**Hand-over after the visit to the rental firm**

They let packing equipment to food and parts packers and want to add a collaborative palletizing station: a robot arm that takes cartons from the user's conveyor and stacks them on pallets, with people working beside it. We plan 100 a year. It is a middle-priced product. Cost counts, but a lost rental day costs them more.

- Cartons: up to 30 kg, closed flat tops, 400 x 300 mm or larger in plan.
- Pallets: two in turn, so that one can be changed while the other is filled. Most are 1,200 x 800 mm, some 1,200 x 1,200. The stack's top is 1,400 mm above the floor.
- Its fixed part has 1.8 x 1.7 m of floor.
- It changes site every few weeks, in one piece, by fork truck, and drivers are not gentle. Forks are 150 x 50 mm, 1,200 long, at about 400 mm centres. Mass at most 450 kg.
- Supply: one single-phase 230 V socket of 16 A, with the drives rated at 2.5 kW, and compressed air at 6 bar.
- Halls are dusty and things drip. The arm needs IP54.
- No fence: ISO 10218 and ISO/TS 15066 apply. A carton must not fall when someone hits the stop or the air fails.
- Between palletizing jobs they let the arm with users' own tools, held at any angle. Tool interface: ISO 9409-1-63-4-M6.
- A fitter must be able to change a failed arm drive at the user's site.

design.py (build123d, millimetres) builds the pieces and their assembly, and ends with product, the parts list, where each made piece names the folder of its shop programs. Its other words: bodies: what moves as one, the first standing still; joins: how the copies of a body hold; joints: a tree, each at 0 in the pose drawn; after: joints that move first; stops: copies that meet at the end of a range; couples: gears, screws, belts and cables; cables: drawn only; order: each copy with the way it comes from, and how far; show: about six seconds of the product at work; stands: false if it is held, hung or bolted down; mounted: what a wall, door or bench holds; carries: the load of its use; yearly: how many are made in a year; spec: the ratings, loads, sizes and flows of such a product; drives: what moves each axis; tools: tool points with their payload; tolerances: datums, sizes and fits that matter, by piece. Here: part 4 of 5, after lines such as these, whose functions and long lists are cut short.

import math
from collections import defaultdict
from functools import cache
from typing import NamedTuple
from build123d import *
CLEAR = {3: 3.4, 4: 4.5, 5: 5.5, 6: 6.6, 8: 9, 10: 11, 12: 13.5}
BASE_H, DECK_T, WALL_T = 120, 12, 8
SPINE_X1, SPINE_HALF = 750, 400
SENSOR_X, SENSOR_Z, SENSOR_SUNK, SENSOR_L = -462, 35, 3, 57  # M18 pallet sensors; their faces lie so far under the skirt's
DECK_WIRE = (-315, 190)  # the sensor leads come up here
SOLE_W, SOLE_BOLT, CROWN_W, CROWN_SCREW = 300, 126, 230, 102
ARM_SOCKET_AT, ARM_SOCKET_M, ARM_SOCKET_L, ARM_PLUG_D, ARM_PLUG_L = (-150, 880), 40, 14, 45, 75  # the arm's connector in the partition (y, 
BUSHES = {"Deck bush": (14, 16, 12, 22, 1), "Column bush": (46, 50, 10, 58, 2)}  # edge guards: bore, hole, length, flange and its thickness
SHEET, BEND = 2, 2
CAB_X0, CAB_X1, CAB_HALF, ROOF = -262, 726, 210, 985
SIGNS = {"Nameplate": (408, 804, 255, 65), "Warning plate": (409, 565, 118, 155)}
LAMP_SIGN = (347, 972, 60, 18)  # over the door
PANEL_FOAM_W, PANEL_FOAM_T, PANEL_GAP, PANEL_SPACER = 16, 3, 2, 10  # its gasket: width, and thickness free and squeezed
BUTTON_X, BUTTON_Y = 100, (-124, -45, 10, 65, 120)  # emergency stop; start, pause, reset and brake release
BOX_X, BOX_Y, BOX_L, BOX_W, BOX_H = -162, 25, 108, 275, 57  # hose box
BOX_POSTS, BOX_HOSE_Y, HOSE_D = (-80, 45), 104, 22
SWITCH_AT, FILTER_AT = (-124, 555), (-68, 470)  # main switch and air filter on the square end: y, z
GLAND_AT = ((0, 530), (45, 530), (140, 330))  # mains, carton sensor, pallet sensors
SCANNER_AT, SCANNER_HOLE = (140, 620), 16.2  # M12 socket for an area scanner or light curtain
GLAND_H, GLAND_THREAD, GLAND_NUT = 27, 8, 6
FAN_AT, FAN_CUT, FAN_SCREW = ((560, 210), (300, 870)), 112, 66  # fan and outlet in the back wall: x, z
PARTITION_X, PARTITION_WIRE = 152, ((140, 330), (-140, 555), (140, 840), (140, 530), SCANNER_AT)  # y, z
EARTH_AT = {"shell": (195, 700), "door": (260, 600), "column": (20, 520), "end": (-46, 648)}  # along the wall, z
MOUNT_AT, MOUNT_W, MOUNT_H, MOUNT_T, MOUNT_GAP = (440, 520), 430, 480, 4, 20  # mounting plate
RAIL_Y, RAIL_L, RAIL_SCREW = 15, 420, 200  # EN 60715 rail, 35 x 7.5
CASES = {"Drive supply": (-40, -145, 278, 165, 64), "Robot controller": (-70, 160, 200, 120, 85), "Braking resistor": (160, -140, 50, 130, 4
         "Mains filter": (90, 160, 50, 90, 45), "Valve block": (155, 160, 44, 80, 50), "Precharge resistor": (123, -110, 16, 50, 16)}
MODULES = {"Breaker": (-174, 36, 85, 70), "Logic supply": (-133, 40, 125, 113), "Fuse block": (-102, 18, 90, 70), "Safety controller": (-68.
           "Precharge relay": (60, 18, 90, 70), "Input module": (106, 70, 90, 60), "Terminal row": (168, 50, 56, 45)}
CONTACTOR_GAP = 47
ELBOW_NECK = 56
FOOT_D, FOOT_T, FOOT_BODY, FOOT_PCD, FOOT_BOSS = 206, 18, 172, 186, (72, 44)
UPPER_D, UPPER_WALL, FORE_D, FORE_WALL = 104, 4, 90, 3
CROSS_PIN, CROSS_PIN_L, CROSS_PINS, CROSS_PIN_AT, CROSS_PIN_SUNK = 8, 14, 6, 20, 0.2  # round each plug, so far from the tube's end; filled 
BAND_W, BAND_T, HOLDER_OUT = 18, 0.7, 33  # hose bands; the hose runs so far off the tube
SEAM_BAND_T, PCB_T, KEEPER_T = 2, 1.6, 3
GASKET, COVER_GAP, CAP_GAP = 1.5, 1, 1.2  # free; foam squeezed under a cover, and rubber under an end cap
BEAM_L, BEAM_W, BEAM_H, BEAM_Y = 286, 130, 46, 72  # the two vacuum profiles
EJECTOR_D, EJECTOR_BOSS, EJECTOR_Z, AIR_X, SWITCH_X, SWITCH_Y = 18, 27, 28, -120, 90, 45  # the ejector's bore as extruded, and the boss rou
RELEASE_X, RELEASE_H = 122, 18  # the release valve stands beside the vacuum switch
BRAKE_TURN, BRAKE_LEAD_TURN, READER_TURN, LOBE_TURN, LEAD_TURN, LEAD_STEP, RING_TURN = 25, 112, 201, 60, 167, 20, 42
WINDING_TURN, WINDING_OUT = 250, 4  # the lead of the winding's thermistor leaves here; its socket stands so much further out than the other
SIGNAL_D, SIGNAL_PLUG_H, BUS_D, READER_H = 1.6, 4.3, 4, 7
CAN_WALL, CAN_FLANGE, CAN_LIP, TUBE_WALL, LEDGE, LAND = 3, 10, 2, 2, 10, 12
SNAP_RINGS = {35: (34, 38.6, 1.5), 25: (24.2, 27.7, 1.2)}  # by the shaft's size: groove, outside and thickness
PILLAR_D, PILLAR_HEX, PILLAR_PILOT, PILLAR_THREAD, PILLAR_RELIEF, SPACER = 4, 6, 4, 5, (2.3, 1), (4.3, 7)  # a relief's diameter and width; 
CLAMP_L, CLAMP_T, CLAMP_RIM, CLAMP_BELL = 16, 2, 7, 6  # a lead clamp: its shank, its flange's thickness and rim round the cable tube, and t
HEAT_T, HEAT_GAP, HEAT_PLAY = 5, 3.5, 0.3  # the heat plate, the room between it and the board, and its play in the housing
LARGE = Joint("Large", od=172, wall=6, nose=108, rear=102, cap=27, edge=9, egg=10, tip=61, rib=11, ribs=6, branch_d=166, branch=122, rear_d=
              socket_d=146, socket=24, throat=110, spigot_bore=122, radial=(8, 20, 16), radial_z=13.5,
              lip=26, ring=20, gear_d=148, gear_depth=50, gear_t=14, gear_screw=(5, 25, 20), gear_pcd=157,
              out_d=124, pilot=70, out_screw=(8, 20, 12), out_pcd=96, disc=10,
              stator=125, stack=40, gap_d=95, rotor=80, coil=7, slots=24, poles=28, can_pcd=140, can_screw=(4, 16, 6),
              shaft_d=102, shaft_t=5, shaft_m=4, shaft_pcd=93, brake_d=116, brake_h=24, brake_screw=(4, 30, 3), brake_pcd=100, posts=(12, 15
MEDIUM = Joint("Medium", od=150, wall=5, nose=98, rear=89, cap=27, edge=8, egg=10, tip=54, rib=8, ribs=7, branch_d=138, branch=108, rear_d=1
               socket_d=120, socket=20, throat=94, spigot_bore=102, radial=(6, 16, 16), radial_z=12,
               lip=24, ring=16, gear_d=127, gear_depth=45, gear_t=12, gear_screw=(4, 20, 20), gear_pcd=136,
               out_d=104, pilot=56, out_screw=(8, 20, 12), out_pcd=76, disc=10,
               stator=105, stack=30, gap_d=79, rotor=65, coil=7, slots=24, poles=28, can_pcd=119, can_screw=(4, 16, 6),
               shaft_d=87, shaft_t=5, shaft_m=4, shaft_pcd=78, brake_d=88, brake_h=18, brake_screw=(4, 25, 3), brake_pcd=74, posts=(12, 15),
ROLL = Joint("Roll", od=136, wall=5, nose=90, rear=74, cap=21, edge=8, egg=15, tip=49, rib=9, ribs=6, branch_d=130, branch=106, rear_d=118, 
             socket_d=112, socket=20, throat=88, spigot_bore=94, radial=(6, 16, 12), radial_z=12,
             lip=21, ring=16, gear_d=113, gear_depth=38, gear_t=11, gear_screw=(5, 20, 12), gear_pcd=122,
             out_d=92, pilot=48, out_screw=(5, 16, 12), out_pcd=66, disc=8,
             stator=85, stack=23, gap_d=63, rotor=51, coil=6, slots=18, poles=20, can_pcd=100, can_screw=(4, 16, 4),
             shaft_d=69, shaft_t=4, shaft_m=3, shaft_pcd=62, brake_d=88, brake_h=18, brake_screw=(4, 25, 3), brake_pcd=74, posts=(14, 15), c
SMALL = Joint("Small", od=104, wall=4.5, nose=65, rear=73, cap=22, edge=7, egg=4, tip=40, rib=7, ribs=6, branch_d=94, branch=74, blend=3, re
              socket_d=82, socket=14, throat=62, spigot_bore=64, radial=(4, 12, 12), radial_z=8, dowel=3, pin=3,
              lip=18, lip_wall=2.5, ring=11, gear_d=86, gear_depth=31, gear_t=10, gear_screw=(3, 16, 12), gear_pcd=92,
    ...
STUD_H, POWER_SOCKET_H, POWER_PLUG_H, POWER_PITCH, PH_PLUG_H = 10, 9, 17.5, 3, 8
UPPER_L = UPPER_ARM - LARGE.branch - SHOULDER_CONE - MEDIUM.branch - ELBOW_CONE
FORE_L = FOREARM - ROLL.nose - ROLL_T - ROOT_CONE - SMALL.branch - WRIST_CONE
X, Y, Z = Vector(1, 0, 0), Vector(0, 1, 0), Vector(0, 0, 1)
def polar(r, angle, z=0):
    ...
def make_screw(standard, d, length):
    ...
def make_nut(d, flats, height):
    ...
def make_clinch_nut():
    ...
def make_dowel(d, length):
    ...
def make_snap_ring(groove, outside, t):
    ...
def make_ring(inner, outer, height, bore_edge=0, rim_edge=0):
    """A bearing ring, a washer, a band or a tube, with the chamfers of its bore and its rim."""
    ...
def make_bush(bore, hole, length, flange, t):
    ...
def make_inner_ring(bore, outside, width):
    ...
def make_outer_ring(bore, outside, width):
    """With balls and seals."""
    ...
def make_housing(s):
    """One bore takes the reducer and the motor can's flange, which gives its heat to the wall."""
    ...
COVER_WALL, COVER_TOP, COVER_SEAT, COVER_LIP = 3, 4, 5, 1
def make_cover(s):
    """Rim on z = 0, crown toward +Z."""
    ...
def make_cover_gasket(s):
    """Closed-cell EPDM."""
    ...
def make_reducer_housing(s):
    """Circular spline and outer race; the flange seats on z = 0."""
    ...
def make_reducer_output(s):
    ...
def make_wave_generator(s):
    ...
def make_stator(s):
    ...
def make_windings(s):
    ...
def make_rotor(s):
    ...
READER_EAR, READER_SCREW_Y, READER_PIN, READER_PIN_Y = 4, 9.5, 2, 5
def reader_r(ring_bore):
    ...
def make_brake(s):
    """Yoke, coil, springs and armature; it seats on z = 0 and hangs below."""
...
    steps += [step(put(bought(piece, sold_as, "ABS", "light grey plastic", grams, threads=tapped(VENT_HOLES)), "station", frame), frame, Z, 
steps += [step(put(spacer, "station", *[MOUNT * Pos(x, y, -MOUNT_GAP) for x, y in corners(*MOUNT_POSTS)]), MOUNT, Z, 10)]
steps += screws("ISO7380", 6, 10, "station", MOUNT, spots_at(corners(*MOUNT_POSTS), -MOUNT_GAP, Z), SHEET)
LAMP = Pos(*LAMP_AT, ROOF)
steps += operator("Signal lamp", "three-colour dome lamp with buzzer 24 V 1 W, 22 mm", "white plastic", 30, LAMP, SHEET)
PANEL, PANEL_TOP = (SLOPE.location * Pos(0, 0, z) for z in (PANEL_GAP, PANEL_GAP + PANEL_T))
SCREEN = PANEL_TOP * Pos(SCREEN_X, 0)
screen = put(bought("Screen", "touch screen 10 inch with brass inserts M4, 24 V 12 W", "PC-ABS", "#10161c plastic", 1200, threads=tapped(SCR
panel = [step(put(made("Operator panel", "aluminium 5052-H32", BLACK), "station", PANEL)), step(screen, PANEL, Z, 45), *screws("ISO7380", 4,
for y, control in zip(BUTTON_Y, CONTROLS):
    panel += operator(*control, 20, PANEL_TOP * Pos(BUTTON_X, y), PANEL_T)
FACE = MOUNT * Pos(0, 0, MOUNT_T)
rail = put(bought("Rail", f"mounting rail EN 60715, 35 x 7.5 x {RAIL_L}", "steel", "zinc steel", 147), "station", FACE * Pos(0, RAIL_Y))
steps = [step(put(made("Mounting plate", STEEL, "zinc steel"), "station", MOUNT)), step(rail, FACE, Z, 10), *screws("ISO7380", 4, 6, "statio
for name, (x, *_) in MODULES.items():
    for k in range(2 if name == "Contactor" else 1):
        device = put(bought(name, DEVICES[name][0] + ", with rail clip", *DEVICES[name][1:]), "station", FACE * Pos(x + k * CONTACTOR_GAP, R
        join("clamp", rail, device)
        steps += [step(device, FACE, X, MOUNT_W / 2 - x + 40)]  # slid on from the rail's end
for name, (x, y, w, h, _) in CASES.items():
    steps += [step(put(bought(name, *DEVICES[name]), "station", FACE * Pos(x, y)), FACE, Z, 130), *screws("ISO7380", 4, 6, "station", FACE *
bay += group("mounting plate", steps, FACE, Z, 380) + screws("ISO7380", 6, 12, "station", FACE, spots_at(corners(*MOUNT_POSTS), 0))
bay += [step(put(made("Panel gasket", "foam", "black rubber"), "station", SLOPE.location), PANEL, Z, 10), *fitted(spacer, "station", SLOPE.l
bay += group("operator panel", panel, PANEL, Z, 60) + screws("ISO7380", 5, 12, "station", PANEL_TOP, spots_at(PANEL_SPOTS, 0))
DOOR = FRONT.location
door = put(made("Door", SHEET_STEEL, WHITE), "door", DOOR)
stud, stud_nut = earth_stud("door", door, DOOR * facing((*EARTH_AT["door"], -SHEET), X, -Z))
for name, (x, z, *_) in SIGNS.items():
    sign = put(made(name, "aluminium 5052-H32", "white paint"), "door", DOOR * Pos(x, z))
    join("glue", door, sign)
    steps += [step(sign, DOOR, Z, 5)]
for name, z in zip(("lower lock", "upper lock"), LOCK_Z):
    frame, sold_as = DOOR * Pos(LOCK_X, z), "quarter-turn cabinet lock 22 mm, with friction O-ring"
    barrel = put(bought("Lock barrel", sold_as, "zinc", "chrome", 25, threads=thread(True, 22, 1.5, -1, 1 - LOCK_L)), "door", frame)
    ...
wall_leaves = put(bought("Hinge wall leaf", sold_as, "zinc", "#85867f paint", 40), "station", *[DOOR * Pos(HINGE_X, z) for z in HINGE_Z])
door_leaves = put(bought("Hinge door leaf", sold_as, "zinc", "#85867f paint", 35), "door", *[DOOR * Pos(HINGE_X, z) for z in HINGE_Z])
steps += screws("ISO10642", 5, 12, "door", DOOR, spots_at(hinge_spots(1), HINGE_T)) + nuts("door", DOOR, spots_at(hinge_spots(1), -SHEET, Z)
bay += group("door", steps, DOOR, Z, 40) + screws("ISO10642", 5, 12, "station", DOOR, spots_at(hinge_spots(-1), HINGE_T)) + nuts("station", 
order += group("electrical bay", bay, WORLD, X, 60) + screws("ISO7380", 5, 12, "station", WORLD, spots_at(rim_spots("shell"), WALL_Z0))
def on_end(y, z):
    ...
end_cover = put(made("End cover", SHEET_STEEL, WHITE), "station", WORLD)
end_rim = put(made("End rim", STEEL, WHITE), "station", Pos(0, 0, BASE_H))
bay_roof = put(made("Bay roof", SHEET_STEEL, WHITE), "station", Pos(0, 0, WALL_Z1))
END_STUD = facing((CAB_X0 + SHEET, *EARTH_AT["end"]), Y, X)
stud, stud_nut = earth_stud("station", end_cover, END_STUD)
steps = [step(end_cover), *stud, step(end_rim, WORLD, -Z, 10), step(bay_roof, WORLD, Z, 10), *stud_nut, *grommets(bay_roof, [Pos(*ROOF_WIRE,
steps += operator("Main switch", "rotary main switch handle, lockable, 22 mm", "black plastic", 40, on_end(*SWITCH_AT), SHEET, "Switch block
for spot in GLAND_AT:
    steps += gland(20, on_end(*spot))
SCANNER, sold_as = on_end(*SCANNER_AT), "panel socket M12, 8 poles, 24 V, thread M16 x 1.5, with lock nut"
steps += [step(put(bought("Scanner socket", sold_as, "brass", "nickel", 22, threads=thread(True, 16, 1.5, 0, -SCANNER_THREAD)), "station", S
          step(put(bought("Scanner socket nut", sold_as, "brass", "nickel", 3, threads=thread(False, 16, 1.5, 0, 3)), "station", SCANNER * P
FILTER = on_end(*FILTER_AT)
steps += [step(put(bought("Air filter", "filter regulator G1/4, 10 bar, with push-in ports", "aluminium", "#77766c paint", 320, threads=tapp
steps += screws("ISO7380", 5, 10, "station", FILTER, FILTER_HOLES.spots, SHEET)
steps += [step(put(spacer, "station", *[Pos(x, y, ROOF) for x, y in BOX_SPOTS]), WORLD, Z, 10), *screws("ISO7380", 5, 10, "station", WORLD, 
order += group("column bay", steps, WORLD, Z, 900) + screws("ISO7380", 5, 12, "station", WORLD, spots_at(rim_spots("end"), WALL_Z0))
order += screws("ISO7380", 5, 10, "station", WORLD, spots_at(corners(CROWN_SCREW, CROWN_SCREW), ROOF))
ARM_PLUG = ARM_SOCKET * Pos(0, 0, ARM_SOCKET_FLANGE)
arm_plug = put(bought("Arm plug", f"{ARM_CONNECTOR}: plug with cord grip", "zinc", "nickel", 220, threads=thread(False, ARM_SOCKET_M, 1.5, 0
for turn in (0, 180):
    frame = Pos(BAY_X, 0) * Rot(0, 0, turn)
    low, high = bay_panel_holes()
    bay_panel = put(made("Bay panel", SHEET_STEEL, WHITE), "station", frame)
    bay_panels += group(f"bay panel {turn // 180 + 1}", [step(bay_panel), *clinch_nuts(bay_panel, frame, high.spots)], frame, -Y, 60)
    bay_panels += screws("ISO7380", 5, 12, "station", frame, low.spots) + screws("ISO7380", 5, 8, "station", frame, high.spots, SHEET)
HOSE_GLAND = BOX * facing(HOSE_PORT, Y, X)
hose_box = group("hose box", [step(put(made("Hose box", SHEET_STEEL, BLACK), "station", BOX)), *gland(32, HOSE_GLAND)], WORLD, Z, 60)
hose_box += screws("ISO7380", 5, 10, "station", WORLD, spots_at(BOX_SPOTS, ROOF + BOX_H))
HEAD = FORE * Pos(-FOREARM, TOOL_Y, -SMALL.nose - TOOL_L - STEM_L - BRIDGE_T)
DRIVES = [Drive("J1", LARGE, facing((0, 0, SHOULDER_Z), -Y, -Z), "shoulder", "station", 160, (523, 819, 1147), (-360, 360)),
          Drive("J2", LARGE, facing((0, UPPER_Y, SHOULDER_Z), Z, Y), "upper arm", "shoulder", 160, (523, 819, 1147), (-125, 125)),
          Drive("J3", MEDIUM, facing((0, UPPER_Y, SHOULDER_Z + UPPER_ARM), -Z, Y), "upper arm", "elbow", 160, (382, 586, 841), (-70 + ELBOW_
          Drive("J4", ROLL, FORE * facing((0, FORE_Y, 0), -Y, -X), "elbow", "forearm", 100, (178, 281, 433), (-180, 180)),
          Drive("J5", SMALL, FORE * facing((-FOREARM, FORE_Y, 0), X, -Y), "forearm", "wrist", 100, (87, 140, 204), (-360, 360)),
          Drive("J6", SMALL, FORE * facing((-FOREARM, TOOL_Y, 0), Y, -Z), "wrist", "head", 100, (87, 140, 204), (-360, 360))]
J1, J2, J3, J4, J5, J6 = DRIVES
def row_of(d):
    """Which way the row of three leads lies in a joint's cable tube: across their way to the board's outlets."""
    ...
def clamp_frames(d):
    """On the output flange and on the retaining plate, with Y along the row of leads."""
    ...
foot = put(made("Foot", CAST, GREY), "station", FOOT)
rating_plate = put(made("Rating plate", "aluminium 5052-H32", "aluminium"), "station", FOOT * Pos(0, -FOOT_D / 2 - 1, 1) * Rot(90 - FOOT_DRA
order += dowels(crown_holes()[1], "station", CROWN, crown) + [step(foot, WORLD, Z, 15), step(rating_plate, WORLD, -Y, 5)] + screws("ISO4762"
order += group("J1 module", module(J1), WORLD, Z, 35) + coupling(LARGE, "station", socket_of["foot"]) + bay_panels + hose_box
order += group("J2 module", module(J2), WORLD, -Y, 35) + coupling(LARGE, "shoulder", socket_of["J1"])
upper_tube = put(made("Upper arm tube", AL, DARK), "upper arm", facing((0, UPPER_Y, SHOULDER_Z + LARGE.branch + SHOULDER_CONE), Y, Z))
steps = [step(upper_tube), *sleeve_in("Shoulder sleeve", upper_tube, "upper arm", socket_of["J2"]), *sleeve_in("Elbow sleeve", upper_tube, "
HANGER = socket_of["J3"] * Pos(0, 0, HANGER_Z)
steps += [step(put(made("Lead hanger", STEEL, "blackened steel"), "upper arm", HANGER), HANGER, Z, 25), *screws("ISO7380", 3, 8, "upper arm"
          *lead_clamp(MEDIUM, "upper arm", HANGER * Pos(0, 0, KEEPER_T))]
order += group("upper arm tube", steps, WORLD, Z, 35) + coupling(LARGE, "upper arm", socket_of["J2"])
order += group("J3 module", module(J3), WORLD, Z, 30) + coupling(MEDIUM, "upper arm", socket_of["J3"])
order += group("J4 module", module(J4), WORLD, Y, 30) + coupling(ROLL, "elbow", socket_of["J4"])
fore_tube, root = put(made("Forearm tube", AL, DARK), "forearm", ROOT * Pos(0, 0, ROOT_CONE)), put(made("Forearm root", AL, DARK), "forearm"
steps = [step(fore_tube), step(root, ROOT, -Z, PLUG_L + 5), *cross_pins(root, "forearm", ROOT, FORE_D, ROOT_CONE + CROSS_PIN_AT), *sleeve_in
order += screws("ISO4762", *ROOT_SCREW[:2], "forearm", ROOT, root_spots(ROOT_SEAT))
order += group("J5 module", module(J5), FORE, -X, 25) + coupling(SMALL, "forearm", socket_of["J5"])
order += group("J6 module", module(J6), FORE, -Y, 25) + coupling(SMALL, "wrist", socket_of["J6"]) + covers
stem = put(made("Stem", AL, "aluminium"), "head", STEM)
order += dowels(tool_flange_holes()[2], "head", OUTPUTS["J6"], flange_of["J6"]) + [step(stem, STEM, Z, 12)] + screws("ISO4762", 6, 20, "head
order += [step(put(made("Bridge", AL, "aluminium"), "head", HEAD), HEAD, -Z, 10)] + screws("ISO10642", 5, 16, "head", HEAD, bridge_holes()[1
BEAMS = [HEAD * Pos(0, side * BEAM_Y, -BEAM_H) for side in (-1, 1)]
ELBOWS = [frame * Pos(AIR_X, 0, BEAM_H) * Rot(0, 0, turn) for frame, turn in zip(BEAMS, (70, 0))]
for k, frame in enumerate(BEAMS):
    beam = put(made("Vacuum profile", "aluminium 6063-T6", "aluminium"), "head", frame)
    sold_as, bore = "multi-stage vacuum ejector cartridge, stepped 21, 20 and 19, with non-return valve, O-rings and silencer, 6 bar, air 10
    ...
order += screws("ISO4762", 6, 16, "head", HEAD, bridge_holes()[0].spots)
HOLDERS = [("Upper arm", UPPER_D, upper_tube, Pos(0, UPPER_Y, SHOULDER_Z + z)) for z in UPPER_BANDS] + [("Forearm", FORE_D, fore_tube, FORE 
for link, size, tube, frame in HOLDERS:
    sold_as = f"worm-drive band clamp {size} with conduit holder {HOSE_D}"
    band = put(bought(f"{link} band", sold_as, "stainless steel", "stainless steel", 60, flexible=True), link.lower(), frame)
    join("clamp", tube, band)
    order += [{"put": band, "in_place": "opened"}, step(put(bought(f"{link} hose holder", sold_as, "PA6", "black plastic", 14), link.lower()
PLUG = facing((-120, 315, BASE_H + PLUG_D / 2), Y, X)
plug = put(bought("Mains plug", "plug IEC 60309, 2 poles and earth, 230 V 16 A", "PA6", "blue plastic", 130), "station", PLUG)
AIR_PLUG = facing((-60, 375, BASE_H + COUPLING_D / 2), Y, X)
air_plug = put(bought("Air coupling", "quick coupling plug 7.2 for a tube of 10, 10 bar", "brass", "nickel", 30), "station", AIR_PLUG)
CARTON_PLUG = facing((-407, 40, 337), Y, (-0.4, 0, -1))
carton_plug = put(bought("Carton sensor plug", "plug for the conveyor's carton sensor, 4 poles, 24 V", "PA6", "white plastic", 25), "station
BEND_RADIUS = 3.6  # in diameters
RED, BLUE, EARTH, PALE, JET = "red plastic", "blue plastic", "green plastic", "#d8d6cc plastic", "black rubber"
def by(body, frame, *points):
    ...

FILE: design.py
def laid(d, finish, stops):
    """A cable along straight runs, with its corners rounded."""
    p = [q for _, q in stops]
    runs = [b - a for a, b in zip(p, p[1:])]
    ways = [run.normalized() for run in runs]
    cut = [0, *[BEND_RADIUS * d * math.tan(math.radians(a.get_angle(b)) / 2) for a, b in zip(ways, ways[1:])], 0]
    fits = [min(1, run.length / max(a + b, 1e-9)) for run, a, b in zip(runs, cut, cut[1:])]
    cut = [c * min(fits[max(k - 1, 0):k + 1]) for k, c in enumerate(cut)]
    through = []
    for k, way in enumerate(ways):
        marks = [(stops[k][0], p[k] + way * cut[k], way), (stops[k + 1][0], p[k + 1] - way * cut[k + 1], way)]
        if k and (turn := ways[k - 1].get_angle(way)) > 40:  # the middle of the bend
            marks.insert(0, (stops[k][0], p[k] + (way - ways[k - 1]).normalized() * cut[k] * math.tan(math.radians(turn) / 4), (way + ways[k - 1]).normalized()))
        for body, q, ahead in marks:
            if not through or (q - Vector(through[-1][1])).length > 0.5:
                through.append([body, [round(c, 2) for c in q], [round(c, 4) for c in ahead]])
    return {"d": d, "finish": finish, "through": through}


def hung(d, finish, stops):
    """A cable that swings freely through its stops: (body, point), or (body, point, direction) where it is held."""
    p = [Vector(stop[1]) for stop in stops]
    ways = [run.normalized() for run in (b - a for a, b in zip(p, p[1:]))]
    free = [a + b for a, b in zip(ways[:1] + ways, ways + ways[-1:])]
    return {"d": d, "finish": finish, "through": [[stop[0], [round(c, 2) for c in q], [round(c, 4) for c in Vector(stop[2] if len(stop) > 2 else way).normalized()]] for stop, q, way in zip(stops, p, free)]}


def into_socket(s, name, d, start, pin=Vector()):
    """A lead of diameter d, from a place beside or under the board, along the cover and into a socket. pin: outward and sideways from the socket's middle."""
    signal = name in ("encoder", "absolute", "winding") or name.endswith("bus") and s is SMALL
    height = SIGNAL_PLUG_H if signal else POWER_PLUG_H if name.endswith(("power", "motor")) else PH_PLUG_H if name.endswith(("bus", "brake")) else STUD_H
    level = max(s.board - PCB_T - max(height, s.posts[1]) - BEND_RADIUS * max(s.wire, d), d / 2 + 0.6 + COVER_TOP - s.rear - COVER_GAP - s.cap)
    over = (X * s.plug_r + pin).rotate(Axis.Z, s.sockets[name])
    return [Vector(start.X, start.Y, level), over + Z * level, over + Z * (s.board - PCB_T - (POWER_SOCKET_H if height == POWER_PLUG_H else height))]


def joint_leads(d):
    """The three phases, the winding's thermistor, the brake and both readheads to the joint's own board."""
    s = d.size

    def sideways(name, size, finish, r, turn, z, pin=Vector(), swing=False):
        """swing: it bends out by the housing's wall, and slants in to the rear bore."""
        rim = polar(rim_r(s, size), turn, s.land + 6 - s.rear if swing else z)
        wall = [polar(s.od / 2 - s.wall - size / 2 - 0.5, turn, z)] * swing
        return laid(size, finish, by(d.case, d.frame, polar(r, turn, z), *wall, rim, *into_socket(s, name, size, rim, pin)))

    head = polar(reader_r(s.neck), LOBE_TURN, s.keeper)
    ends = [("motor", Y * k * POWER_PITCH) for k in (-1, 0, 1)] if s is SMALL else [(name, Vector()) for name in "UVW"]
    return [*[sideways(name, s.phase, finish, s.stator / 2 - 2.5, turn, lead_z(s), pin, True) for (name, pin), turn, finish in zip(ends, PHASE_TURNS, (RED, PALE, BLUE))],
            *[sideways(name, SIGNAL_D, PALE, s.stator / 2 - 2.5, WINDING_TURN, lead_z(s), X * WINDING_OUT, True) for name in s.sockets if name == "winding"],
            sideways("brake", SIGNAL_D + 0.8, JET, s.brake_d / 2, BRAKE_LEAD_TURN, s.can_end - s.brake_h / 2),
            sideways("encoder", SIGNAL_D, JET, reader_r(s.ring_seat) + 4.5, READER_TURN, s.brake_end - READER_H / 2),
            laid(SIGNAL_D, JET, by(d.case, d.frame, head, *into_socket(s, "absolute", SIGNAL_D, head)))]


class Core(NamedTuple):
    """One lead of the trunk, its place in the row of three in the arm and in the wrist, and its row of pins in a power plug."""
    name: str
    finish: str
    places: tuple
    row: float

    def d(self, s):
        return BUS_D if self.name == "bus" else s.wire

    def aside(self, s):
        return self.places[s is SMALL] * lead_pitch(s.wire)


PLUS, MINUS, BUS = Core("plus", RED, (1, 1), -0.5), Core("minus", JET, (0, -1), 0.5), Core("bus", BLUE, (-1, 0), 0)


def to_board(d, core, side, size, start):
    """Up to J4 the lugs of the arriving and the leaving lead share one screw terminal; the wrist is fed from J4's fused outlet."""
    if core is BUS or size is SMALL:
        name, pin = f"{side} {'bus' if core is BUS else 'power'}", X * core.row * POWER_PITCH
    else:
        name, pin = core.name, X * (2 if side == "branch" else -2)
    return by(d.case, d.frame, *into_socket(d.size, name, core.d(size), start, pin))


def by_branch(d, core, size):
    """From the branch's throat to the board. The row of leads lies the way round that the next clamp gives it, and passes the board's edge aside, which leaves room for the bends."""
    s, aside = d.size, core.aside(size) * (1 if d in (J2, J6) else -1)
    r, y = rim_r(s, core.d(size)), aside + s.trunk_y
    down = Vector(math.sqrt(r ** 2 - y ** 2), y)
    return by(d.case, d.frame, (s.branch - s.socket - LEDGE / 4, aside, 0), down) + to_board(d, core, "branch", size, down)


def by_tube(d, core, size):
    """From the clamp on the output flange through the cable tube, where the lead twists, and through the clamp on the retaining plate to the board."""
    front, rear = clamp_frames(d)
    there = Plane(d.frame).to_local_coords(point(rear, Y * core.aside(size)))
    return by(d.driven, front, (0, core.aside(size), CLAMP_T), (0, core.aside(size), -CLAMP_BELL)) + to_board(d, core, "tube", size, there)


def trunk(core, start):
    """One lead from the terminal row to the arm's socket, from its plug into the column and up to the first board, and on from board to board.
    Each run is a finished lead: with the clamps off, its plugs or lugs pass every bore on its way."""
    aside, (y, z) = core.aside(LARGE), ARM_SOCKET_AT
    x = row_of(J1).X * aside
    runs = [(LARGE, start + behind(ARM_SOCKET, ARM_SOCKET_L, aside)), (LARGE, by("station", ARM_PLUG, (aside, 0, ARM_PLUG_L)) + fixed((x, y - aside, z), (x, 0, z)) + by_tube(J1, core, LARGE))]
    for near, far in zip(DRIVES, DRIVES[1:]):
        leave = (by_branch if near in (J1, J2) else by_tube)(near, core, far.size)
        hanger = by("upper arm", HANGER, (0, -aside, -2 * CLAMP_L)) if far is J3 else []
        runs += [(far.size, leave[::-1] + hanger + (by_tube if far is J2 else by_branch)(far, core, far.size))]
    return [laid(core.d(size), core.finish, stops) for size, stops in runs]


def terminal(name, along, edge, copy=0):
    """A terminal on a device's front, at its upper (1) or lower (-1) edge."""
    if name in CASES:
        x, y, _, h, depth = CASES[name]
        return Vector(x + along, y + edge * (h / 2 - 10), depth)
    x, _, h, depth = MODULES[name]
    return Vector(x + along + copy * CONTACTOR_GAP, RAIL_Y + edge * (h / 2 - 7), 0.7 * depth)


def risen(a, level):
    return by("station", FACE, a, (a.X, a.Y, level))


def fixed(*points):
    return by("station", WORLD, *points)


def behind(frame, depth, x=0, y=0):
    """Into the back of a control."""
    return by("station", frame, (x, y, -depth - 30), (x, y, -depth))


def through_partition(k, dy=0, dz=0):
    y, z = PARTITION_WIRE[k]
    return fixed((PARTITION_X + 50, y + dy, z + dz), (PARTITION_X - 20, y + dy, z + dz))


# Wiring on the mounting plate: diameter, colour, from and to
LOOM = [(6, JET, ("Breaker", 0, -1), ("Mains filter", 0, 1)), (6, JET, ("Mains filter", -12, -1), ("Drive supply", -110, 1)), (4, JET, ("Mains filter", 12, -1), ("Logic supply", 0, -1)),
        (6, RED, ("Drive supply", -10, 1), ("Contactor", 0, -1)), (6, RED, ("Contactor", -10, 1), ("Contactor", -10, 1, 1)), (6, RED, ("Contactor", 0, -1, 1), ("Terminal row", -16, -1)),
        (6, JET, ("Drive supply", 110, 1), ("Terminal row", 0, -1)), (4, RED, ("Terminal row", 16, -1), ("Braking resistor", 0, 1)), (3, BLUE, ("Logic supply", -14, 1), ("Robot controller", -80, -1)),
        (3, BLUE, ("Logic supply", 14, 1), ("Safety controller", -18, 1)), (3, BLUE, ("Logic supply", 7, 1), ("Input module", -28, 1)), (4, BLUE, ("Safety controller", -12, 1), ("Contactor", 12, 1)),
        (4, BLUE, ("Safety controller", -6, 1), ("Contactor", 12, 1, 1)), (4, PALE, ("Robot controller", 80, -1), ("Input module", -18, 1)), (4, BLUE, ("Input module", 28, 1), ("Valve block", 0, -1)),
        (3, RED, ("Drive supply", -60, 1), ("Fuse block", 0, -1)), (3, RED, ("Fuse block", -4, 1), ("Terminal row", 8, -1)), (3, RED, ("Fuse block", 4, 1), ("Safety controller", -18, -1)),
        (4, RED, ("Safety controller", -10, -1), ("Terminal row", -8, -1)), (4, PALE, ("Safety controller", 0, 1), ("Robot controller", 45, -1)), (3, BLUE, ("Robot controller", -80, 1), ("Terminal row", 22, -1)),
        (3, RED, ("Contactor", 0, 1), ("Precharge relay", -4, 1)), (3, RED, ("Precharge relay", 0, -1), ("Precharge resistor", 0, 1)), (3, RED, ("Precharge resistor", 0, -1), ("Contactor", 12, -1, 1)),
        (4, BLUE, ("Safety controller", -4, -1), ("Precharge relay", 4, 1)), (4, BLUE, ("Safety controller", 2, -1), ("Terminal row", -22, -1))]
LOOM_LEVEL, LOOM_STEP = 128, 5
SWITCH, (MAINS_GLAND, CARTON_GLAND, _) = on_end(*SWITCH_AT), (on_end(*spot) for spot in GLAND_AT)
stop_block, start_block, pause_block, reset_block, release_block = (behind(PANEL * Pos(BUTTON_X, y), 44) for y in BUTTON_Y)
SHELL_STUD, DOOR_STUD = BACK.location * Pos(*EARTH_AT["shell"], SHEET), DOOR * Pos(*EARTH_AT["door"], -SHEET)
to_the_hose = lambda y, z: through_partition(2, y, z) + fixed((ROOF_WIRE[0] - z, ROOF_WIRE[1] + y, PARTITION_WIRE[2][1] + z), (ROOF_WIRE[0] - z, ROOF_WIRE[1] + y, HOSE_GLAND.position.Z + z)) + by("station", HOSE_GLAND, (y, z, -12))
sensor_way = [(CAB_X0 + 60, *GLAND_AT[2]), (CAB_X0 - 60, *GLAND_AT[2]), (*DECK_WIRE, BASE_H + 80), (*DECK_WIRE, SENSOR_Z)]
to_the_sensor = lambda side: through_partition(0, 2.5 * side, -6) + fixed(*[(x, y + 2.5 * side, z) for x, y, z in sensor_way], (SENSOR_X, side * 260, SENSOR_Z), (SENSOR_X, side * (SPINE_HALF - SENSOR_SUNK - SENSOR_L), SENSOR_Z))
# Wiring from the mounting plate: diameter, colour, terminal, height over the plate, and the way on
FIELD = [(6, JET, ("Breaker", 0, 1), 300, through_partition(1, 0, 3) + behind(SWITCH, SHEET + 56, -10, 10)),
         (3, EARTH, ("Terminal row", 18, 1), 290, through_partition(1, 0, -5) + fixed((-140, -140, SWITCH_AT[1] - 45)) + behind(MAINS_GLAND, GLAND_THREAD, 0, -3)),
         (3, EARTH, ("Terminal row", 10, 1), 225, by("station", SHELL_STUD, (0, 0, 120), (0, 0, 12))),
         (3, EARTH, ("Terminal row", 3, 1), 282, through_partition(1, -7, 0) + fixed((60, -147, SWITCH_AT[1])) + by("station", COLUMN_STUD, (0, 0, 47), (0, 0, 12))),
         (3, EARTH, ("Terminal row", -10, 1), 262, through_partition(1, 7, 0) + fixed((40, -133, SWITCH_AT[1]), (-140, -133, EARTH_AT["end"][1])) + by("station", END_STUD, (0, 0, 70), (0, 0, 12))),
         (5, RED, ("Safety controller", 8, 1), 235, stop_block), (3, BLUE, ("Safety controller", 8, -1), 220, reset_block), (4, BLUE, ("Safety controller", 16, 1), 205, release_block),
         (6, JET, ("Safety controller", 16, -1), 172, fixed((PARTITION_X + 80, 12, SCANNER_AT[1])) + through_partition(4) + behind(SCANNER, SCANNER_THREAD)),
         (3, BLUE, ("Input module", 8, 1), 230, start_block), (3, BLUE, ("Input module", 18, 1), 215, pause_block),
         (4, BLUE, ("Input module", -8, 1), 280, behind(LAMP, SHEET + 44)), (4, BLUE, ("Logic supply", 0, 1), 245, behind(SCREEN, 38, 0, -60)), (5, PALE, ("Robot controller", 60, 1), 140, behind(SCREEN, 38, -30, 20)),
         (3, BLUE, ("Logic supply", -7, 1), 255, behind(facing((FAN_AT[0][0], CAB_HALF, FAN_AT[0][1]), -X, Y), 45, 44, -44)),
         (4, JET, ("Input module", -20, -1), 240, to_the_sensor(-1)), (4, JET, ("Input module", -10, -1), 250, to_the_sensor(1)),
         (4, PALE, ("Input module", 0, 1), 265, to_the_hose(0, -6)), (4, PALE, ("Input module", 0, -1), 258, to_the_hose(0, 6)),
         (8, PALE, ("Valve block", -16, 1), 190, to_the_hose(-4.1, 0)), (8, PALE, ("Valve block", -4, 1), 178, to_the_hose(4.1, 0)),
         (10, BLUE, ("Valve block", 10, 1), 275, through_partition(0, 0, 4) + fixed((-160, 140, 334), (-160, *FILTER_PORT), (CAB_X0 - 10, *FILTER_PORT)))]

held = lambda k: (HOLDERS[k][0].lower(), point(HOLDERS[k][3], X * (HOLDERS[k][1] / 2 + HOLDER_OUT)), heading(HOLDERS[k][3], Z))
along = lambda body, *points: [(body, p) for p in points]
HOSE_END = ("forearm", (-908, -30, 1999), (-0.3, -0.25, -1))
# The loop from the gland to the first holder is 1,280 long; wound round the foot at 150 degrees it needs 1,210
# From there to the forearm the arch stands out behind the elbow, with slack for the whole ranges of J3 and J4
HOSE = [("station", point(HOSE_GLAND, Z * -12), X), ("station", point(HOSE_GLAND, Z * 30), X), *along("station", (75, 155, 1024), (191, 198, 1018), (282, 148, 1006), (315, 10, 999), (294, -132, 999)),
        *along("shoulder", (243, -205, 1013), (186, -230, 1058), (130, -236, 1140)), *along("upper arm", (102, -236, 1237), (90, -235, 1353)), held(0), *along("upper arm", (81, -211, 1537), (78, -84, 1697), (86, 131, 1883), (106, 201, 2031)),
        *along("elbow", (101, 190, 2136), (74, 144, 2203), (18, 93, 2225), (-59, 52, 2209)), *along("forearm", (-129, 35, 2186)), held(2), *along("forearm", (-342, 30, 2167), (-500, 30, 2163)), held(3),
        *along("forearm", (-737, 30, 2160), (-803, 28, 2149), (-860, 13, 2113), (-889, -10, 2058)), HOSE_END]
on_beam = lambda k, x, y, z, way=-Z: ("head", point(BEAMS[k], (x, y, BEAM_H + z)), heading(HEAD, way))
into_elbow = lambda k: [("head", point(ELBOWS[k], (x, 0, ELBOW_Z)), heading(ELBOWS[k], -X)) for x in (ELBOW_L + 2, ELBOW_L - 17)]
over_head = lambda first, *points: by("forearm", HEAD, first) + by("head", HEAD, *points)
out_of_hose = lambda x, y: ("forearm", Vector(HOSE_END[1]) + (x, y, 0), HOSE_END[2])

# Rails
#   230 V, 16 A: plug, main switch, breaker and filter to both supplies; its earth goes to the terminal row, and from there to the studs of shell, door, column and end cover.
#   48 V for the motors, 52 A: from the drive supply through both contactors in series to the terminal row, the braking resistor and the arm's keyed socket. The supply shuts down on a short.
#     Precharge: the first contactor closes on no load; the precharge relay bridges the second with 10 ohms and fills the boards' 3,970 uF with 4.8 A at most (40 ms, 4.6 J).
#     After 0.3 s, and only if the bus has reached 46 V, the second contactor closes and the relay opens. The relay drops with the second contactor's channel.
#     Up to J4 the pair is 6 mm2 in ETFE (70 A), with ring lugs that share a screw terminal (85 A; plus M5, minus M4, so they can't be swapped) on each board: no board carries the current of the next.
#     J4's board feeds the wrist through a fuse of 15 A: two cores of 0.75 mm2 and two Micro-Fit contacts of 8.5 A a pole; each wrist board limits its intake to 7 A.
#   Three rails of 48 V, from the drive supply ahead of the contactors through the fuse block (2 A), run with two CAN pairs in the seven-core bus lead, whose plugs latch, and return by the motors' minus:
#     logic, 0.2 A, always on: 3.3 V, 0.6 A on each board for controller, monitor, CAN and encoders;
#     gates, 0.2 A, through two contacts of the safety controller: 12 V on each board for the gate drivers, so without it no motor has torque;
#     brakes, 1.2 A, through two more. The motors cannot feed any of the three when they generate.
#   24 V, 5 A: from the logic supply to robot controller, screen, safety controller, input module and fan.
# Loads, each on the board of its own joint
#   Motors: three half bridges; in effective amperes, J1 and J2 47 A (peak 70) in 6 mm2, J3 28 A (48) in 4 mm2, J4 14 A (38) in 2.5 mm2, all with lugs on screw terminals of 85 A;
#     J5 and J6 6 A (16) in two cores of 0.75 mm2 and two Micro-Fit contacts a phase. The bridges of J1 to J3 lose 35 W at most, which gap pad and heat plate pass to the housing with 35 K of rise.
#   Brakes: from the brake rail by a two-core lead to a low-side switch, 0.3 A at most.
#   Encoders: the controller's timer and serial inputs, each by a five-core lead; the absolute readheads keep count of whole turns without power.
#   Winding thermistors of J1 to J4: a two-core lead to an input of the controller, which slows the cycle at 110 C and stops it at 130.
#   The first CAN pair joins the boards' controllers to the robot controller and the safety controller; the second joins the boards' monitors to the safety controller alone. Jumpers on the last board end both with 120 ohms.
#     So the safety controller has each axis twice: from the motor's encoder by the controller, and from the output's by the monitor, each with the three phase currents, which must add up to nothing.
#     It stops the arm if the two disagree, if one is silent for 10 ms, or if speed, force or zone is over its limit.
# Loads in the cabinet
#   Emergency stop: two channels to the safety controller. At any stop it tells the robot controller to brake, and 0.5 s later, or at once if the arm doesn't slow down,
#     it opens the gate rail, the brake rail and both contactors. The reset button works only if the mirror contacts of contactors and precharge relay have closed.
#   Scanner socket: two channels that choose the limits. Empty, as the station is sold, or with the field entered, they are the collaborative ones: 250 mm/s (under 3 J) and 110 N, which at the shoulder's rear cover is 41 N m at J1.
#     Full speed needs the pulsed outputs of a scanner or light curtain, which a wire bridge doesn't give, and a clear field that takes in the operator panel: whoever presses start or reset meets a slow arm.
#   Brake release button: while it is held, the safety controller closes the brake rail alone, and the board of the axis chosen on the screen lets its brake slip in pulses; the motors stay dead.
#   Start, pause, lamp, valve block, pallet sensors, carton sensor, vacuum switches and release valves: the input module. Fan: two cores from the logic supply.
#   Air, 6 bar: filter, valve block, and a tube to each ejector. The valve stays as it is without power, so a stop keeps the carton. If the air fails, the ejectors' non-return valves hold the vacuum,
#     and the block's pressure switch has the carton set down at once. To let go, the air is shut off and the release valves open.
cables = [
    *[lead for d in DRIVES for lead in joint_leads(d)],
    *trunk(PLUS, risen(terminal("Terminal row", -16, 1), 206)),
    *trunk(MINUS, risen(terminal("Terminal row", -4, 1), 198)),
    *trunk(BUS, risen(terminal("Terminal row", -22, 1), 214)),
    *[laid(d, finish, risen(terminal(*a), LOOM_LEVEL + k * LOOM_STEP) + risen(terminal(*b), LOOM_LEVEL + k * LOOM_STEP)[::-1]) for k, (d, finish, a, b) in enumerate(LOOM)],
    *[laid(d, finish, risen(terminal(*a), level) + way) for d, finish, a, level, way in FIELD],
    hung(3, EARTH, [("station", point(SHELL_STUD, (4, 0, 6)), X), ("station", (208, 150, 690)), ("station", (190, -100, 520)), ("station", (212, -159, 440)), ("door", (255, -159, 470)), ("door", (260, -149, 565)), ("door", point(DOOR_STUD, (0, 0, -12)), -Y)]),
    hung(9, JET, [("station", point(SWITCH, (10, -10, -SHEET - 56)), X), ("station", (-150, -90, 545)), ("station", point(MAINS_GLAND, Z * -70), -X), ("station", point(MAINS_GLAND, Z * GLAND_H), -X),
                  *along("station", (-338, 0, 492), (-368, 5, 385), (-444, 12, 272), (-500, 35, 180)), ("station", (-500, 107, BASE_H + 6), (0.45, 1, -0.05)), ("station", (-400, 215, BASE_H + 4.6), (1, 1, 0)),
                  ("station", (-250, 310, BASE_H + 4.6), (1, 0.15, 0)), ("station", PLUG.position, X)]),
    hung(8, JET, [("station", point(CARTON_GLAND, Z * -GLAND_THREAD), -X), ("station", point(CARTON_GLAND, Z * GLAND_H), -X), *along("station", (-330, 42, 500), (-368, 40, 437)), ("station", CARTON_PLUG.position, heading(CARTON_PLUG, Z))]),
    laid(8, JET, risen(terminal("Input module", 10, -1), 165) + fixed((PARTITION_X + 120, -4, 530)) + through_partition(3) + fixed((-150, *PARTITION_WIRE[3])) + by("station", CARTON_GLAND, (0, 0, -60), (0, 0, -GLAND_THREAD))),
    hung(10, JET, [("station", point(FILTER, (12, 0, 30)), -Y), *along("station", (-299, -140, 462), (-335, -155, 412), (-352, -95, 360), (-350, -22, 315), (-315, 112, 296), (-285, 248, 220)),
                   ("station", (-170, 365, BASE_H + 5.2), (1, 0.2, 0)), ("station", point(AIR_PLUG, Z * 18), X)]),  # air supply
    hung(HOSE_D, JET, HOSE),  # both air tubes and both switch leads run on through this conduit, where they are not drawn
    # Tubes and leads lie in slack loops on the head: the tubes are 570 long or more, and need 490 with J6 at 180 degrees
    hung(8, PALE, [out_of_hose(-4, 3), *over_head((-137, 86, 154), (-143, 98, 95), (-122, 118, 45), (-70, 126, 25), (20, 126, 23), (56, 94, 23), (20, 60, 23), (-45, 66, 22)), *into_elbow(1)]),
    hung(8, PALE, [out_of_hose(0, -5), *over_head((-134, 72, 154), (-138, 68, 100), (-112, 72, 52), (-60, 92, 36), (8, 102, 33), (42, 70, 33), (8, 38, 33), (-45, 30, 30), (-92, 0, 20)), *into_elbow(0)]),
    hung(4, PALE, [out_of_hose(6, 0), *over_head((-104, 36, 125), (-50, -25, 52), (5, -38, 28), (50, -10, 24), (75, 35, 22), (115, 40, 22), (130, 5, 34), (108, -22, 44)), on_beam(0, SWITCH_X, SWITCH_Y, 18)]),
    hung(4, PALE, [out_of_hose(5, 5), *over_head((-104, 62, 122), (-36, 55, 49), (54, 48, 42), (109, 50, 62), (129, 75, 90), (106, 110, 76)), on_beam(1, SWITCH_X, SWITCH_Y, 18)]),
    *[hung(SIGNAL_D, finish, [on_beam(k, x, SWITCH_Y, z, X) for x in (SWITCH_X + 8, RELEASE_X - 12)]) for k in range(len(BEAMS)) for z, finish in ((11, RED), (14, BLUE))],  # two cores of each switch's lead go on to the release valve
]

if __name__ == "__main__":
    assembly = Compound(children=[
        *[place * make_deck() for place in places["Deck"]],  # Deck
        *[place * make_skirt() for place in places["Skirt"]],  # Skirt
        *[place * make_crossbar_end() for place in places["Crossbar end"]],  # Crossbar end
        *[place * make_web("Fork wall") for place in places["Fork wall"]],  # Fork wall
        *[place * make_web("Spine end") for place in places["Spine end"]],  # Spine end
        *[place * make_web("Crossbar face") for place in places["Crossbar face"]],  # Crossbar face
        *[place * make_web("Crossbar back") for place in places["Crossbar back"]],  # Crossbar back
        *[place * make_fork_strip() for place in places["Fork strip"]],  # Fork strip
        *[place * make_column_plate(SOLE_W, sole_holes) for place in places["Column sole"]],  # Column sole
        *[place * make_column() for place in places["Column"]],  # Column
        *[place * make_column_plate(CROWN_W, crown_holes) for place in places["Column crown"]],  # Column crown
        *[place * make_bush(*BUSHES["Deck bush"]) for place in places["Deck bush"]],  # Deck bush
        *[place * make_floor_tab() for place in places["Floor tab"]],  # Floor tab
        *[place * make_screw("ISO4762", 8, 16) for place in places["Cap screw M8x16"]],  # Cap screw M8x16
        *[place * make_pallet_sensor() for place in places["Pallet sensor"]],  # Pallet sensor
        *[place * make_earth_stud() for place in places["Earth stud"]],  # Earth stud
        *[place * make_ring(6.4, 11, 0.7) for place in places["Toothed washer"]],  # Toothed washer
        *[place * make_nut(6, 10, 5.2) for place in places["Nut M6"]],  # Nut M6
        *[place * make_bush(*BUSHES["Column bush"]) for place in places["Column bush"]],  # Column bush
        *[place * make_ring(13, 24, 2.5) for place in places["Washer M12"]],  # Washer M12
        *[place * make_screw("ISO4762", 12, 40) for place in places["Cap screw M12x40"]],  # Cap screw M12x40
        *[place * make_shell() for place in places["Shell"]],  # Shell
        *[place * make_hood() for place in places["Hood"]],  # Hood
        *[place * make_shell_rim() for place in places["Shell rim"]],  # Shell rim
        *[place * make_partition() for place in places["Partition"]],  # Partition
        *[place * make_door_stop() for place in places["Door stop"]],  # Door stop
        *[place * make_clinch_nut() for place in places["Clinch nut M5"]],  # Clinch nut M5
        *[place * make_sign(*LAMP_SIGN[2:]) for place in places["Lamp plate"]],  # Lamp plate
        *[place * make_door_gasket() for place in places["Door gasket"]],  # Door gasket
        *[place * make_drain_plug() for place in places["Drain plug"]],  # Drain plug
        *[place * make_arm_socket() for place in places["Arm socket"]],  # Arm socket
        *[place * make_nut(ARM_SOCKET_M, 46, GLAND_NUT) for place in places["Arm socket nut"]],  # Arm socket nut
        *[place * make_arm_plug() for place in places["Arm plug"]],  # Arm plug
        *[place * make_panel_gasket() for place in places["Panel gasket"]],  # Panel gasket
        *[place * make_ring(5.3, PANEL_SPACER, PANEL_GAP) for place in places["Panel spacer"]],  # Panel spacer
        *[place * make_grommet() for place in places["Grommet"]],  # Grommet
        *[place * make_vent(45) for place in places["Filter fan"]],  # Filter fan
        *[place * make_screw("ISO7380", 4, 10) for place in places["Button screw M4x10"]],  # Button screw M4x10
        *[place * make_vent(12) for place in places["Outlet filter"]],  # Outlet filter
        *[place * make_nut(6, 10, MOUNT_GAP) for place in places["Plate spacer"]],  # Plate spacer
        *[place * make_screw("ISO7380", 6, 10) for place in places["Button screw M6x10"]],  # Button screw M6x10
        *[place * make_operator(44, 36) for place in places["Signal lamp"]],  # Signal lamp
        *[place * make_contact_block(30, 28) for place in places["Contact block"]],  # Contact block
        *[place * make_screen() for place in places["Screen"]],  # Screen
        *[place * make_operator_panel() for place in places["Operator panel"]],  # Operator panel
        *[place * make_screw("ISO7380", 4, 8) for place in places["Button screw M4x8"]],  # Button screw M4x8
        *[place * make_operator(36, 22) for place in places["Emergency stop"]],  # Emergency stop
        *[place * make_operator(24, 9) for place in places["Start button"]],  # Start button
        *[place * make_operator(24, 9) for place in places["Pause button"]],  # Pause button
        *[place * make_operator(24, 9) for place in places["Reset button"]],  # Reset button
        *[place * make_operator(24, 9) for place in places["Brake release button"]],  # Brake release button
        *[place * make_rail() for place in places["Rail"]],  # Rail
        *[place * make_mounting_plate() for place in places["Mounting plate"]],  # Mounting plate
        *[place * make_module(*MODULES["Breaker"][1:]) for place in places["Breaker"]],  # Breaker
        *[place * make_module(*MODULES["Logic supply"][1:]) for place in places["Logic supply"]],  # Logic supply
        *[place * make_module(*MODULES["Fuse block"][1:]) for place in places["Fuse block"]],  # Fuse block
        *[place * make_module(*MODULES["Safety controller"][1:]) for place in places["Safety controller"]],  # Safety controller
        *[place * make_module(*MODULES["Contactor"][1:]) for place in places["Contactor"]],  # Contactor
        *[place * make_module(*MODULES["Precharge relay"][1:]) for place in places["Precharge relay"]],  # Precharge relay
        *[place * make_module(*MODULES["Input module"][1:]) for place in places["Input module"]],  # Input module
        *[place * make_module(*MODULES["Terminal row"][1:]) for place in places["Terminal row"]],  # Terminal row
        *[place * make_case(*CASES["Drive supply"][2:]) for place in places["Drive supply"]],  # Drive supply
        *[place * make_screw("ISO7380", 4, 6) for place in places["Button screw M4x6"]],  # Button screw M4x6
        *[place * make_case(*CASES["Robot controller"][2:]) for place in places["Robot controller"]],  # Robot controller
        *[place * make_case(*CASES["Braking resistor"][2:]) for place in places["Braking resistor"]],  # Braking resistor
        *[place * make_case(*CASES["Mains filter"][2:]) for place in places["Mains filter"]],  # Mains filter
        *[place * make_case(*CASES["Valve block"][2:]) for place in places["Valve block"]],  # Valve block
        *[place * make_case(*CASES["Precharge resistor"][2:]) for place in places["Precharge resistor"]],  # Precharge resistor
        *[place * make_screw("ISO7380", 6, 12) for place in places["Button screw M6x12"]],  # Button screw M6x12
        *[place * make_screw("ISO7380", 5, 10) for place in places["Button screw M5x10"]],  # Button screw M5x10
        *[place * make_door() for place in places["Door"]],  # Door
        *[place * make_sign(*SIGNS["Nameplate"][2:]) for place in places["Nameplate"]],  # Nameplate
        *[place * make_sign(*SIGNS["Warning plate"][2:]) for place in places["Warning plate"]],  # Warning plate
        *[place * make_lock_barrel() for place in places["Lock barrel"]],  # Lock barrel
        *[place * make_lock_insert() for place in places["Lock insert"]],  # Lock insert
        *[place * make_nut(22, 27, 4) for place in places["Lock nut"]],  # Lock nut
        *[place * make_lock_tongue() for place in places["Lock tongue"]],  # Lock tongue
        *[place * make_hinge_leaf(-1) for place in places["Hinge wall leaf"]],  # Hinge wall leaf
        *[place * make_hinge_leaf(1) for place in places["Hinge door leaf"]],  # Hinge door leaf
        *[place * make_screw("ISO10642", 5, 12) for place in places["Countersunk screw M5x12"]],  # Countersunk screw M5x12
        *[place * make_nut(5, 8, 4.7) for place in places["Nut M5"]],  # Nut M5
        *[place * make_screw("ISO7380", 5, 12) for place in places["Button screw M5x12"]],  # Button screw M5x12
        *[place * make_end_cover() for place in places["End cover"]],  # End cover
        *[place * make_end_rim() for place in places["End rim"]],  # End rim
        *[place * make_bay_roof() for place in places["Bay roof"]],  # Bay roof
        *[place * make_main_switch() for place in places["Main switch"]],  # Main switch
        *[place * make_contact_block(48, 40) for place in places["Switch block"]],  # Switch block
        *[place * make_gland(20, 25, 10.4) for place in places["Gland M20"]],  # Gland M20
        *[place * make_nut(20, 26, GLAND_NUT) for place in places["Gland nut M20"]],  # Gland nut M20
        *[place * make_scanner_socket() for place in places["Scanner socket"]],  # Scanner socket
        *[place * make_nut(16, 19, 3) for place in places["Scanner socket nut"]],  # Scanner socket nut
        *[place * make_air_filter() for place in places["Air filter"]],  # Air filter
        *[place * make_nut(5, 8, BOX_H - SHEET) for place in places["Box spacer"]],  # Box spacer
        *[place * make_bay_panel() for place in places["Bay panel"]],  # Bay panel
        *[place * make_screw("ISO7380", 5, 8) for place in places["Button screw M5x8"]],  # Button screw M5x8
        *[place * make_hose_box() for place in places["Hose box"]],  # Hose box
        *[place * make_gland(32, 36, HOSE_D + 0.4) for place in places["Gland M32"]],  # Gland M32
        *[place * make_nut(32, 38, GLAND_NUT) for place in places["Gland nut M32"]],  # Gland nut M32
        *[place * make_foot() for place in places["Foot"]],  # Foot
        *[place * make_sign(FOOT_BOSS[0] - 10, FOOT_BOSS[1] - 10) for place in places["Rating plate"]],  # Rating plate
        *[place * make_dowel(8, 20) for place in places["Dowel 8x20"]],  # Dowel 8x20
        *[place * make_screw("ISO4762", 10, 30) for place in places["Cap screw M10x30"]],  # Cap screw M10x30
        *[place * make_reducer_housing(LARGE) for place in places["Large reducer housing"]],  # Large reducer housing
        *[place * make_reducer_output(LARGE) for place in places["Large reducer output"]],  # Large reducer output
        *[place * make_wave_generator(LARGE) for place in places["Large reducer wave generator"]],  # Large reducer wave generator
        *[place * make_stator(LARGE) for place in places["Large stator"]],  # Large stator
        *[place * make_windings(LARGE) for place in places["Large windings"]],  # Large windings
        *[place * make_rotor(LARGE) for place in places["Large rotor"]],  # Large rotor
        *[place * make_brake(LARGE) for place in places["Large brake"]],  # Large brake
        *[place * make_brake_disc(LARGE) for place in places["Large brake disc"]],  # Large brake disc
        *[place * make_rotor_shaft(LARGE) for place in places["Large rotor shaft"]],  # Large rotor shaft
        *[place * make_motor_can(LARGE) for place in places["Large motor can"]],  # Large motor can
        *[place * make_inner_ring(*LARGE.bearing) for place in places["Bearing 6807 inner ring"]],  # Bearing 6807 inner ring
        *[place * make_outer_ring(*LARGE.bearing) for place in places["Bearing 6807 outer ring"]],  # Bearing 6807 outer ring
        *[place * make_inner_ring(*SMALL.bearing) for place in places["Bearing 6805 inner ring"]],  # Bearing 6805 inner ring
        *[place * make_outer_ring(*SMALL.bearing) for place in places["Bearing 6805 outer ring"]],  # Bearing 6805 outer ring

        *[place * make_encoder_ring(LARGE.ring_seat) for place in places["Arm motor encoder ring"]],  # Arm motor encoder ring
        *[place * make_encoder_ring(LARGE.neck) for place in places["Arm output encoder ring"]],  # Arm output encoder ring
        *[place * make_snap_ring(*SNAP_RINGS[LARGE.stem]) for place in places["Arm snap ring"]],  # Arm snap ring
        *[place * make_readhead(CLEAR[3]) for place in places["Incremental readhead"]],  # Incremental readhead
        *[place * make_readhead(3, True) for place in places["Absolute readhead"]],  # Absolute readhead
        *[place * make_housing(LARGE) for place in places["Large housing"]],  # Large housing
        *[place * make_lip_seal(LARGE) for place in places["Large lip seal"]],  # Large lip seal
        *[place * make_output_flange(LARGE, LARGE) for place in places["Large output flange"]],  # Large output flange
        *[place * make_cable_tube(LARGE) for place in places["Large cable tube"]],  # Large cable tube
        *[place * make_board(LARGE) for place in places["Arm drive board"]],  # Arm drive board
        *[place * make_keeper(LARGE) for place in places["Arm retaining plate"]],  # Arm retaining plate
        *[place * make_ring(*lead_bush(LARGE)) for place in places["Arm lead bush"]],  # Arm lead bush
        *[place * make_heat_plate(LARGE) for place in places["Large heat plate"]],  # Large heat plate
        *[place * make_gap_pad() for place in places["Gap pad"]],  # Gap pad
        *[place * make_ring(*SPACER, HEAT_GAP) for place in places["Board spacer 3.5"]],  # Board spacer 3.5
        *[place * make_ring(*SPACER, LARGE.posts[1]) for place in places["Board spacer 15"]],  # Board spacer 15
        *[place * make_dowel(6, 14) for place in places["Dowel 6x14"]],  # Dowel 6x14
        *[place * make_screw("ISO4762", 4, 12) for place in places["Cap screw M4x12"]],  # Cap screw M4x12
        *[place * make_screw("ISO4762", 4, 30) for place in places["Cap screw M4x30"]],  # Cap screw M4x30
        *[place * make_screw("ISO4762", 4, 16) for place in places["Cap screw M4x16"]],  # Cap screw M4x16
        *[place * make_screw("ISO4026", 3, 5) for place in places["Set screw M3x5"]],  # Set screw M3x5
        *[place * make_screw("ISO4762", 3, 10) for place in places["Cap screw M3x10"]],  # Cap screw M3x10
        *[place * make_pillar(LARGE) for place in places["Arm pillar"]],  # Arm pillar
        *[place * make_nut(3, 5.5, 2.4) for place in places["Nut M3"]],  # Nut M3
        *[place * make_dowel(READER_PIN, 6) for place in places["Dowel 2x6"]],  # Dowel 2x6
        *[place * make_dowel(5, 12) for place in places["Dowel 5x12"]],  # Dowel 5x12
        *[place * make_screw("ISO4762", 5, 25) for place in places["Cap screw M5x25"]],  # Cap screw M5x25
        *[place * make_screw("ISO4762", 4, 20) for place in places["Cap screw M4x20"]],  # Cap screw M4x20
        *[place * make_screw("ISO4762", 8, 20) for place in places["Cap screw M8x20"]],  # Cap screw M8x20
        *[place * make_lead_clamp(LARGE, LARGE.wire) for place in places["Arm lead clamp"]],  # Arm lead clamp
        *[place * make_screw("ISO7380", 3, 6) for place in places["Button screw M3x6"]],  # Button screw M3x6
        *[place * make_screw("ISO7380", 3, 5) for place in places["Button screw M3x5"]],  # Button screw M3x5
        *[place * make_cover_gasket(LARGE) for place in places["Large cover gasket"]],  # Large cover gasket
        *[place * make_cover(LARGE) for place in places["Large cover"]],  # Large cover
        *[place * make_seam_band(LARGE) for place in places["Large seam band"]],  # Large seam band
        *[place * make_screw("ISO10642", 6, 16) for place in places["Countersunk screw M6x16"]],  # Countersunk screw M6x16
        *[place * make_arm_tube(UPPER_D, UPPER_WALL, UPPER_L) for place in places["Upper arm tube"]],  # Upper arm tube
        *[place * make_sleeve(*SLEEVES["Shoulder sleeve"]) for place in places["Shoulder sleeve"]],  # Shoulder sleeve
        *[place * make_sleeve(*SLEEVES["Elbow sleeve"]) for place in places["Elbow sleeve"]],  # Elbow sleeve
        *[place * make_dowel(CROSS_PIN, CROSS_PIN_L) for place in places["Cross pin 8x14"]],  # Cross pin 8x14
        *[place * make_lead_hanger() for place in places["Lead hanger"]],  # Lead hanger
        *[place * make_screw("ISO7380", 3, 8) for place in places["Button screw M3x8"]],  # Button screw M3x8
        *[place * make_reducer_housing(MEDIUM) for place in places["Medium reducer housing"]],  # Medium reducer housing
        *[place * make_reducer_output(MEDIUM) for place in places["Medium reducer output"]],  # Medium reducer output
        *[place * make_wave_generator(MEDIUM) for place in places["Medium reducer wave generator"]],  # Medium reducer wave generator
        *[place * make_stator(MEDIUM) for place in places["Medium stator"]],  # Medium stator
        *[place * make_windings(MEDIUM) for place in places["Medium windings"]],  # Medium windings
        *[place * make_rotor(MEDIUM) for place in places["Medium rotor"]],  # Medium rotor
        *[place * make_brake(MEDIUM) for place in places["Medium brake"]],  # Medium brake
        *[place * make_brake_disc(MEDIUM) for place in places["Medium brake disc"]],  # Medium brake disc
        *[place * make_rotor_shaft(MEDIUM) for place in places["Medium rotor shaft"]],  # Medium rotor shaft
        *[place * make_motor_can(MEDIUM) for place in places["Medium motor can"]],  # Medium motor can
        *[place * make_housing(MEDIUM) for place in places["Medium housing"]],  # Medium housing
        *[place * make_lip_seal(MEDIUM) for place in places["Medium lip seal"]],  # Medium lip seal
        *[place * make_output_flange(MEDIUM, ROLL, ELBOW_NECK) for place in places["Elbow flange"]],  # Elbow flange
        *[place * make_heat_plate(MEDIUM) for place in places["Medium heat plate"]],  # Medium heat plate
        *[place * make_cable_tube(MEDIUM) for place in places["Medium cable tube"]],  # Medium cable tube
        *[place * make_screw("ISO4762", 4, 25) for place in places["Cap screw M4x25"]],  # Cap screw M4x25
        *[place * make_screw("ISO4762", 5, 20) for place in places["Cap screw M5x20"]],  # Cap screw M5x20
        *[place * make_screw("ISO4762", 5, 16) for place in places["Cap screw M5x16"]],  # Cap screw M5x16
        *[place * make_cover_gasket(MEDIUM) for place in places["Medium cover gasket"]],  # Medium cover gasket
        *[place * make_cover(MEDIUM) for place in places["Medium cover"]],  # Medium cover
        *[place * make_seam_band(MEDIUM) for place in places["Medium seam band"]],  # Medium seam band
        *[place * make_screw("ISO10642", 8, 20) for place in places["Countersunk screw M8x20"]],  # Countersunk screw M8x20
        *[place * make_screw("ISO10642", 5, 16) for place in places["Countersunk screw M5x16"]],  # Countersunk screw M5x16
        *[place * make_reducer_housing(ROLL) for place in places["Roll reducer housing"]],  # Roll reducer housing
        *[place * make_reducer_output(ROLL) for place in places["Roll reducer output"]],  # Roll reducer output
        *[place * make_wave_generator(ROLL) for place in places["Roll reducer wave generator"]],  # Roll reducer wave generator
        *[place * make_stator(ROLL) for place in places["Roll stator"]],  # Roll stator
        *[place * make_windings(ROLL) for place in places["Roll windings"]],  # Roll windings
        *[place * make_rotor(ROLL) for place in places["Roll rotor"]],  # Roll rotor
        *[place * make_rotor_shaft(ROLL) for place in places["Roll rotor shaft"]],  # Roll rotor shaft
        *[place * make_motor_can(ROLL) for place in places["Roll motor can"]],  # Roll motor can
        *[place * make_housing(ROLL) for place in places["Roll housing"]],  # Roll housing
        *[place * make_lip_seal(ROLL) for place in places["Roll lip seal"]],  # Roll lip seal
        *[place * make_cable_tube(ROLL) for place in places["Roll cable tube"]],  # Roll cable tube
        *[place * make_cover_gasket(ROLL) for place in places["Roll cover gasket"]],  # Roll cover gasket
        *[place * make_cover(ROLL) for place in places["Roll cover"]],  # Roll cover
        *[place * make_seam_band(ROLL) for place in places["Roll seam band"]],  # Roll seam band
        *[place * make_roll_flange() for place in places["Roll flange"]],  # Roll flange
        *[place * make_forearm_root() for place in places["Forearm root"]],  # Forearm root
        *[place * make_arm_tube(FORE_D, FORE_WALL, FORE_L) for place in places["Forearm tube"]],  # Forearm tube
        *[place * make_sleeve(*SLEEVES["Wrist sleeve"]) for place in places["Wrist sleeve"]],  # Wrist sleeve
        *[place * make_dowel(3, 8) for place in places["Dowel 3x8"]],  # Dowel 3x8
        *[place * make_reducer_housing(SMALL) for place in places["Small reducer housing"]],  # Small reducer housing
        *[place * make_reducer_output(SMALL) for place in places["Small reducer output"]],  # Small reducer output
        *[place * make_wave_generator(SMALL) for place in places["Small reducer wave generator"]],  # Small reducer wave generator
        *[place * make_stator(SMALL) for place in places["Small stator"]],  # Small stator
        *[place * make_windings(SMALL) for place in places["Small windings"]],  # Small windings
        *[place * make_rotor(SMALL) for place in places["Small rotor"]],  # Small rotor
        *[place * make_brake(SMALL) for place in places["Small brake"]],  # Small brake
        *[place * make_brake_disc(SMALL) for place in places["Small brake disc"]],  # Small brake disc
        *[place * make_rotor_shaft(SMALL) for place in places["Small rotor shaft"]],  # Small rotor shaft
        *[place * make_motor_can(SMALL) for place in places["Small motor can"]],  # Small motor can
        *[place * make_inner_ring(*SMALL.tube_bearing) for place in places["Bearing 6803 inner ring"]],  # Bearing 6803 inner ring
        *[place * make_outer_ring(*SMALL.tube_bearing) for place in places["Bearing 6803 outer ring"]],  # Bearing 6803 outer ring
        *[place * make_encoder_ring(SMALL.ring_seat) for place in places["Wrist motor encoder ring"]],  # Wrist motor encoder ring
        *[place * make_encoder_ring(SMALL.neck) for place in places["Wrist output encoder ring"]],  # Wrist output encoder ring
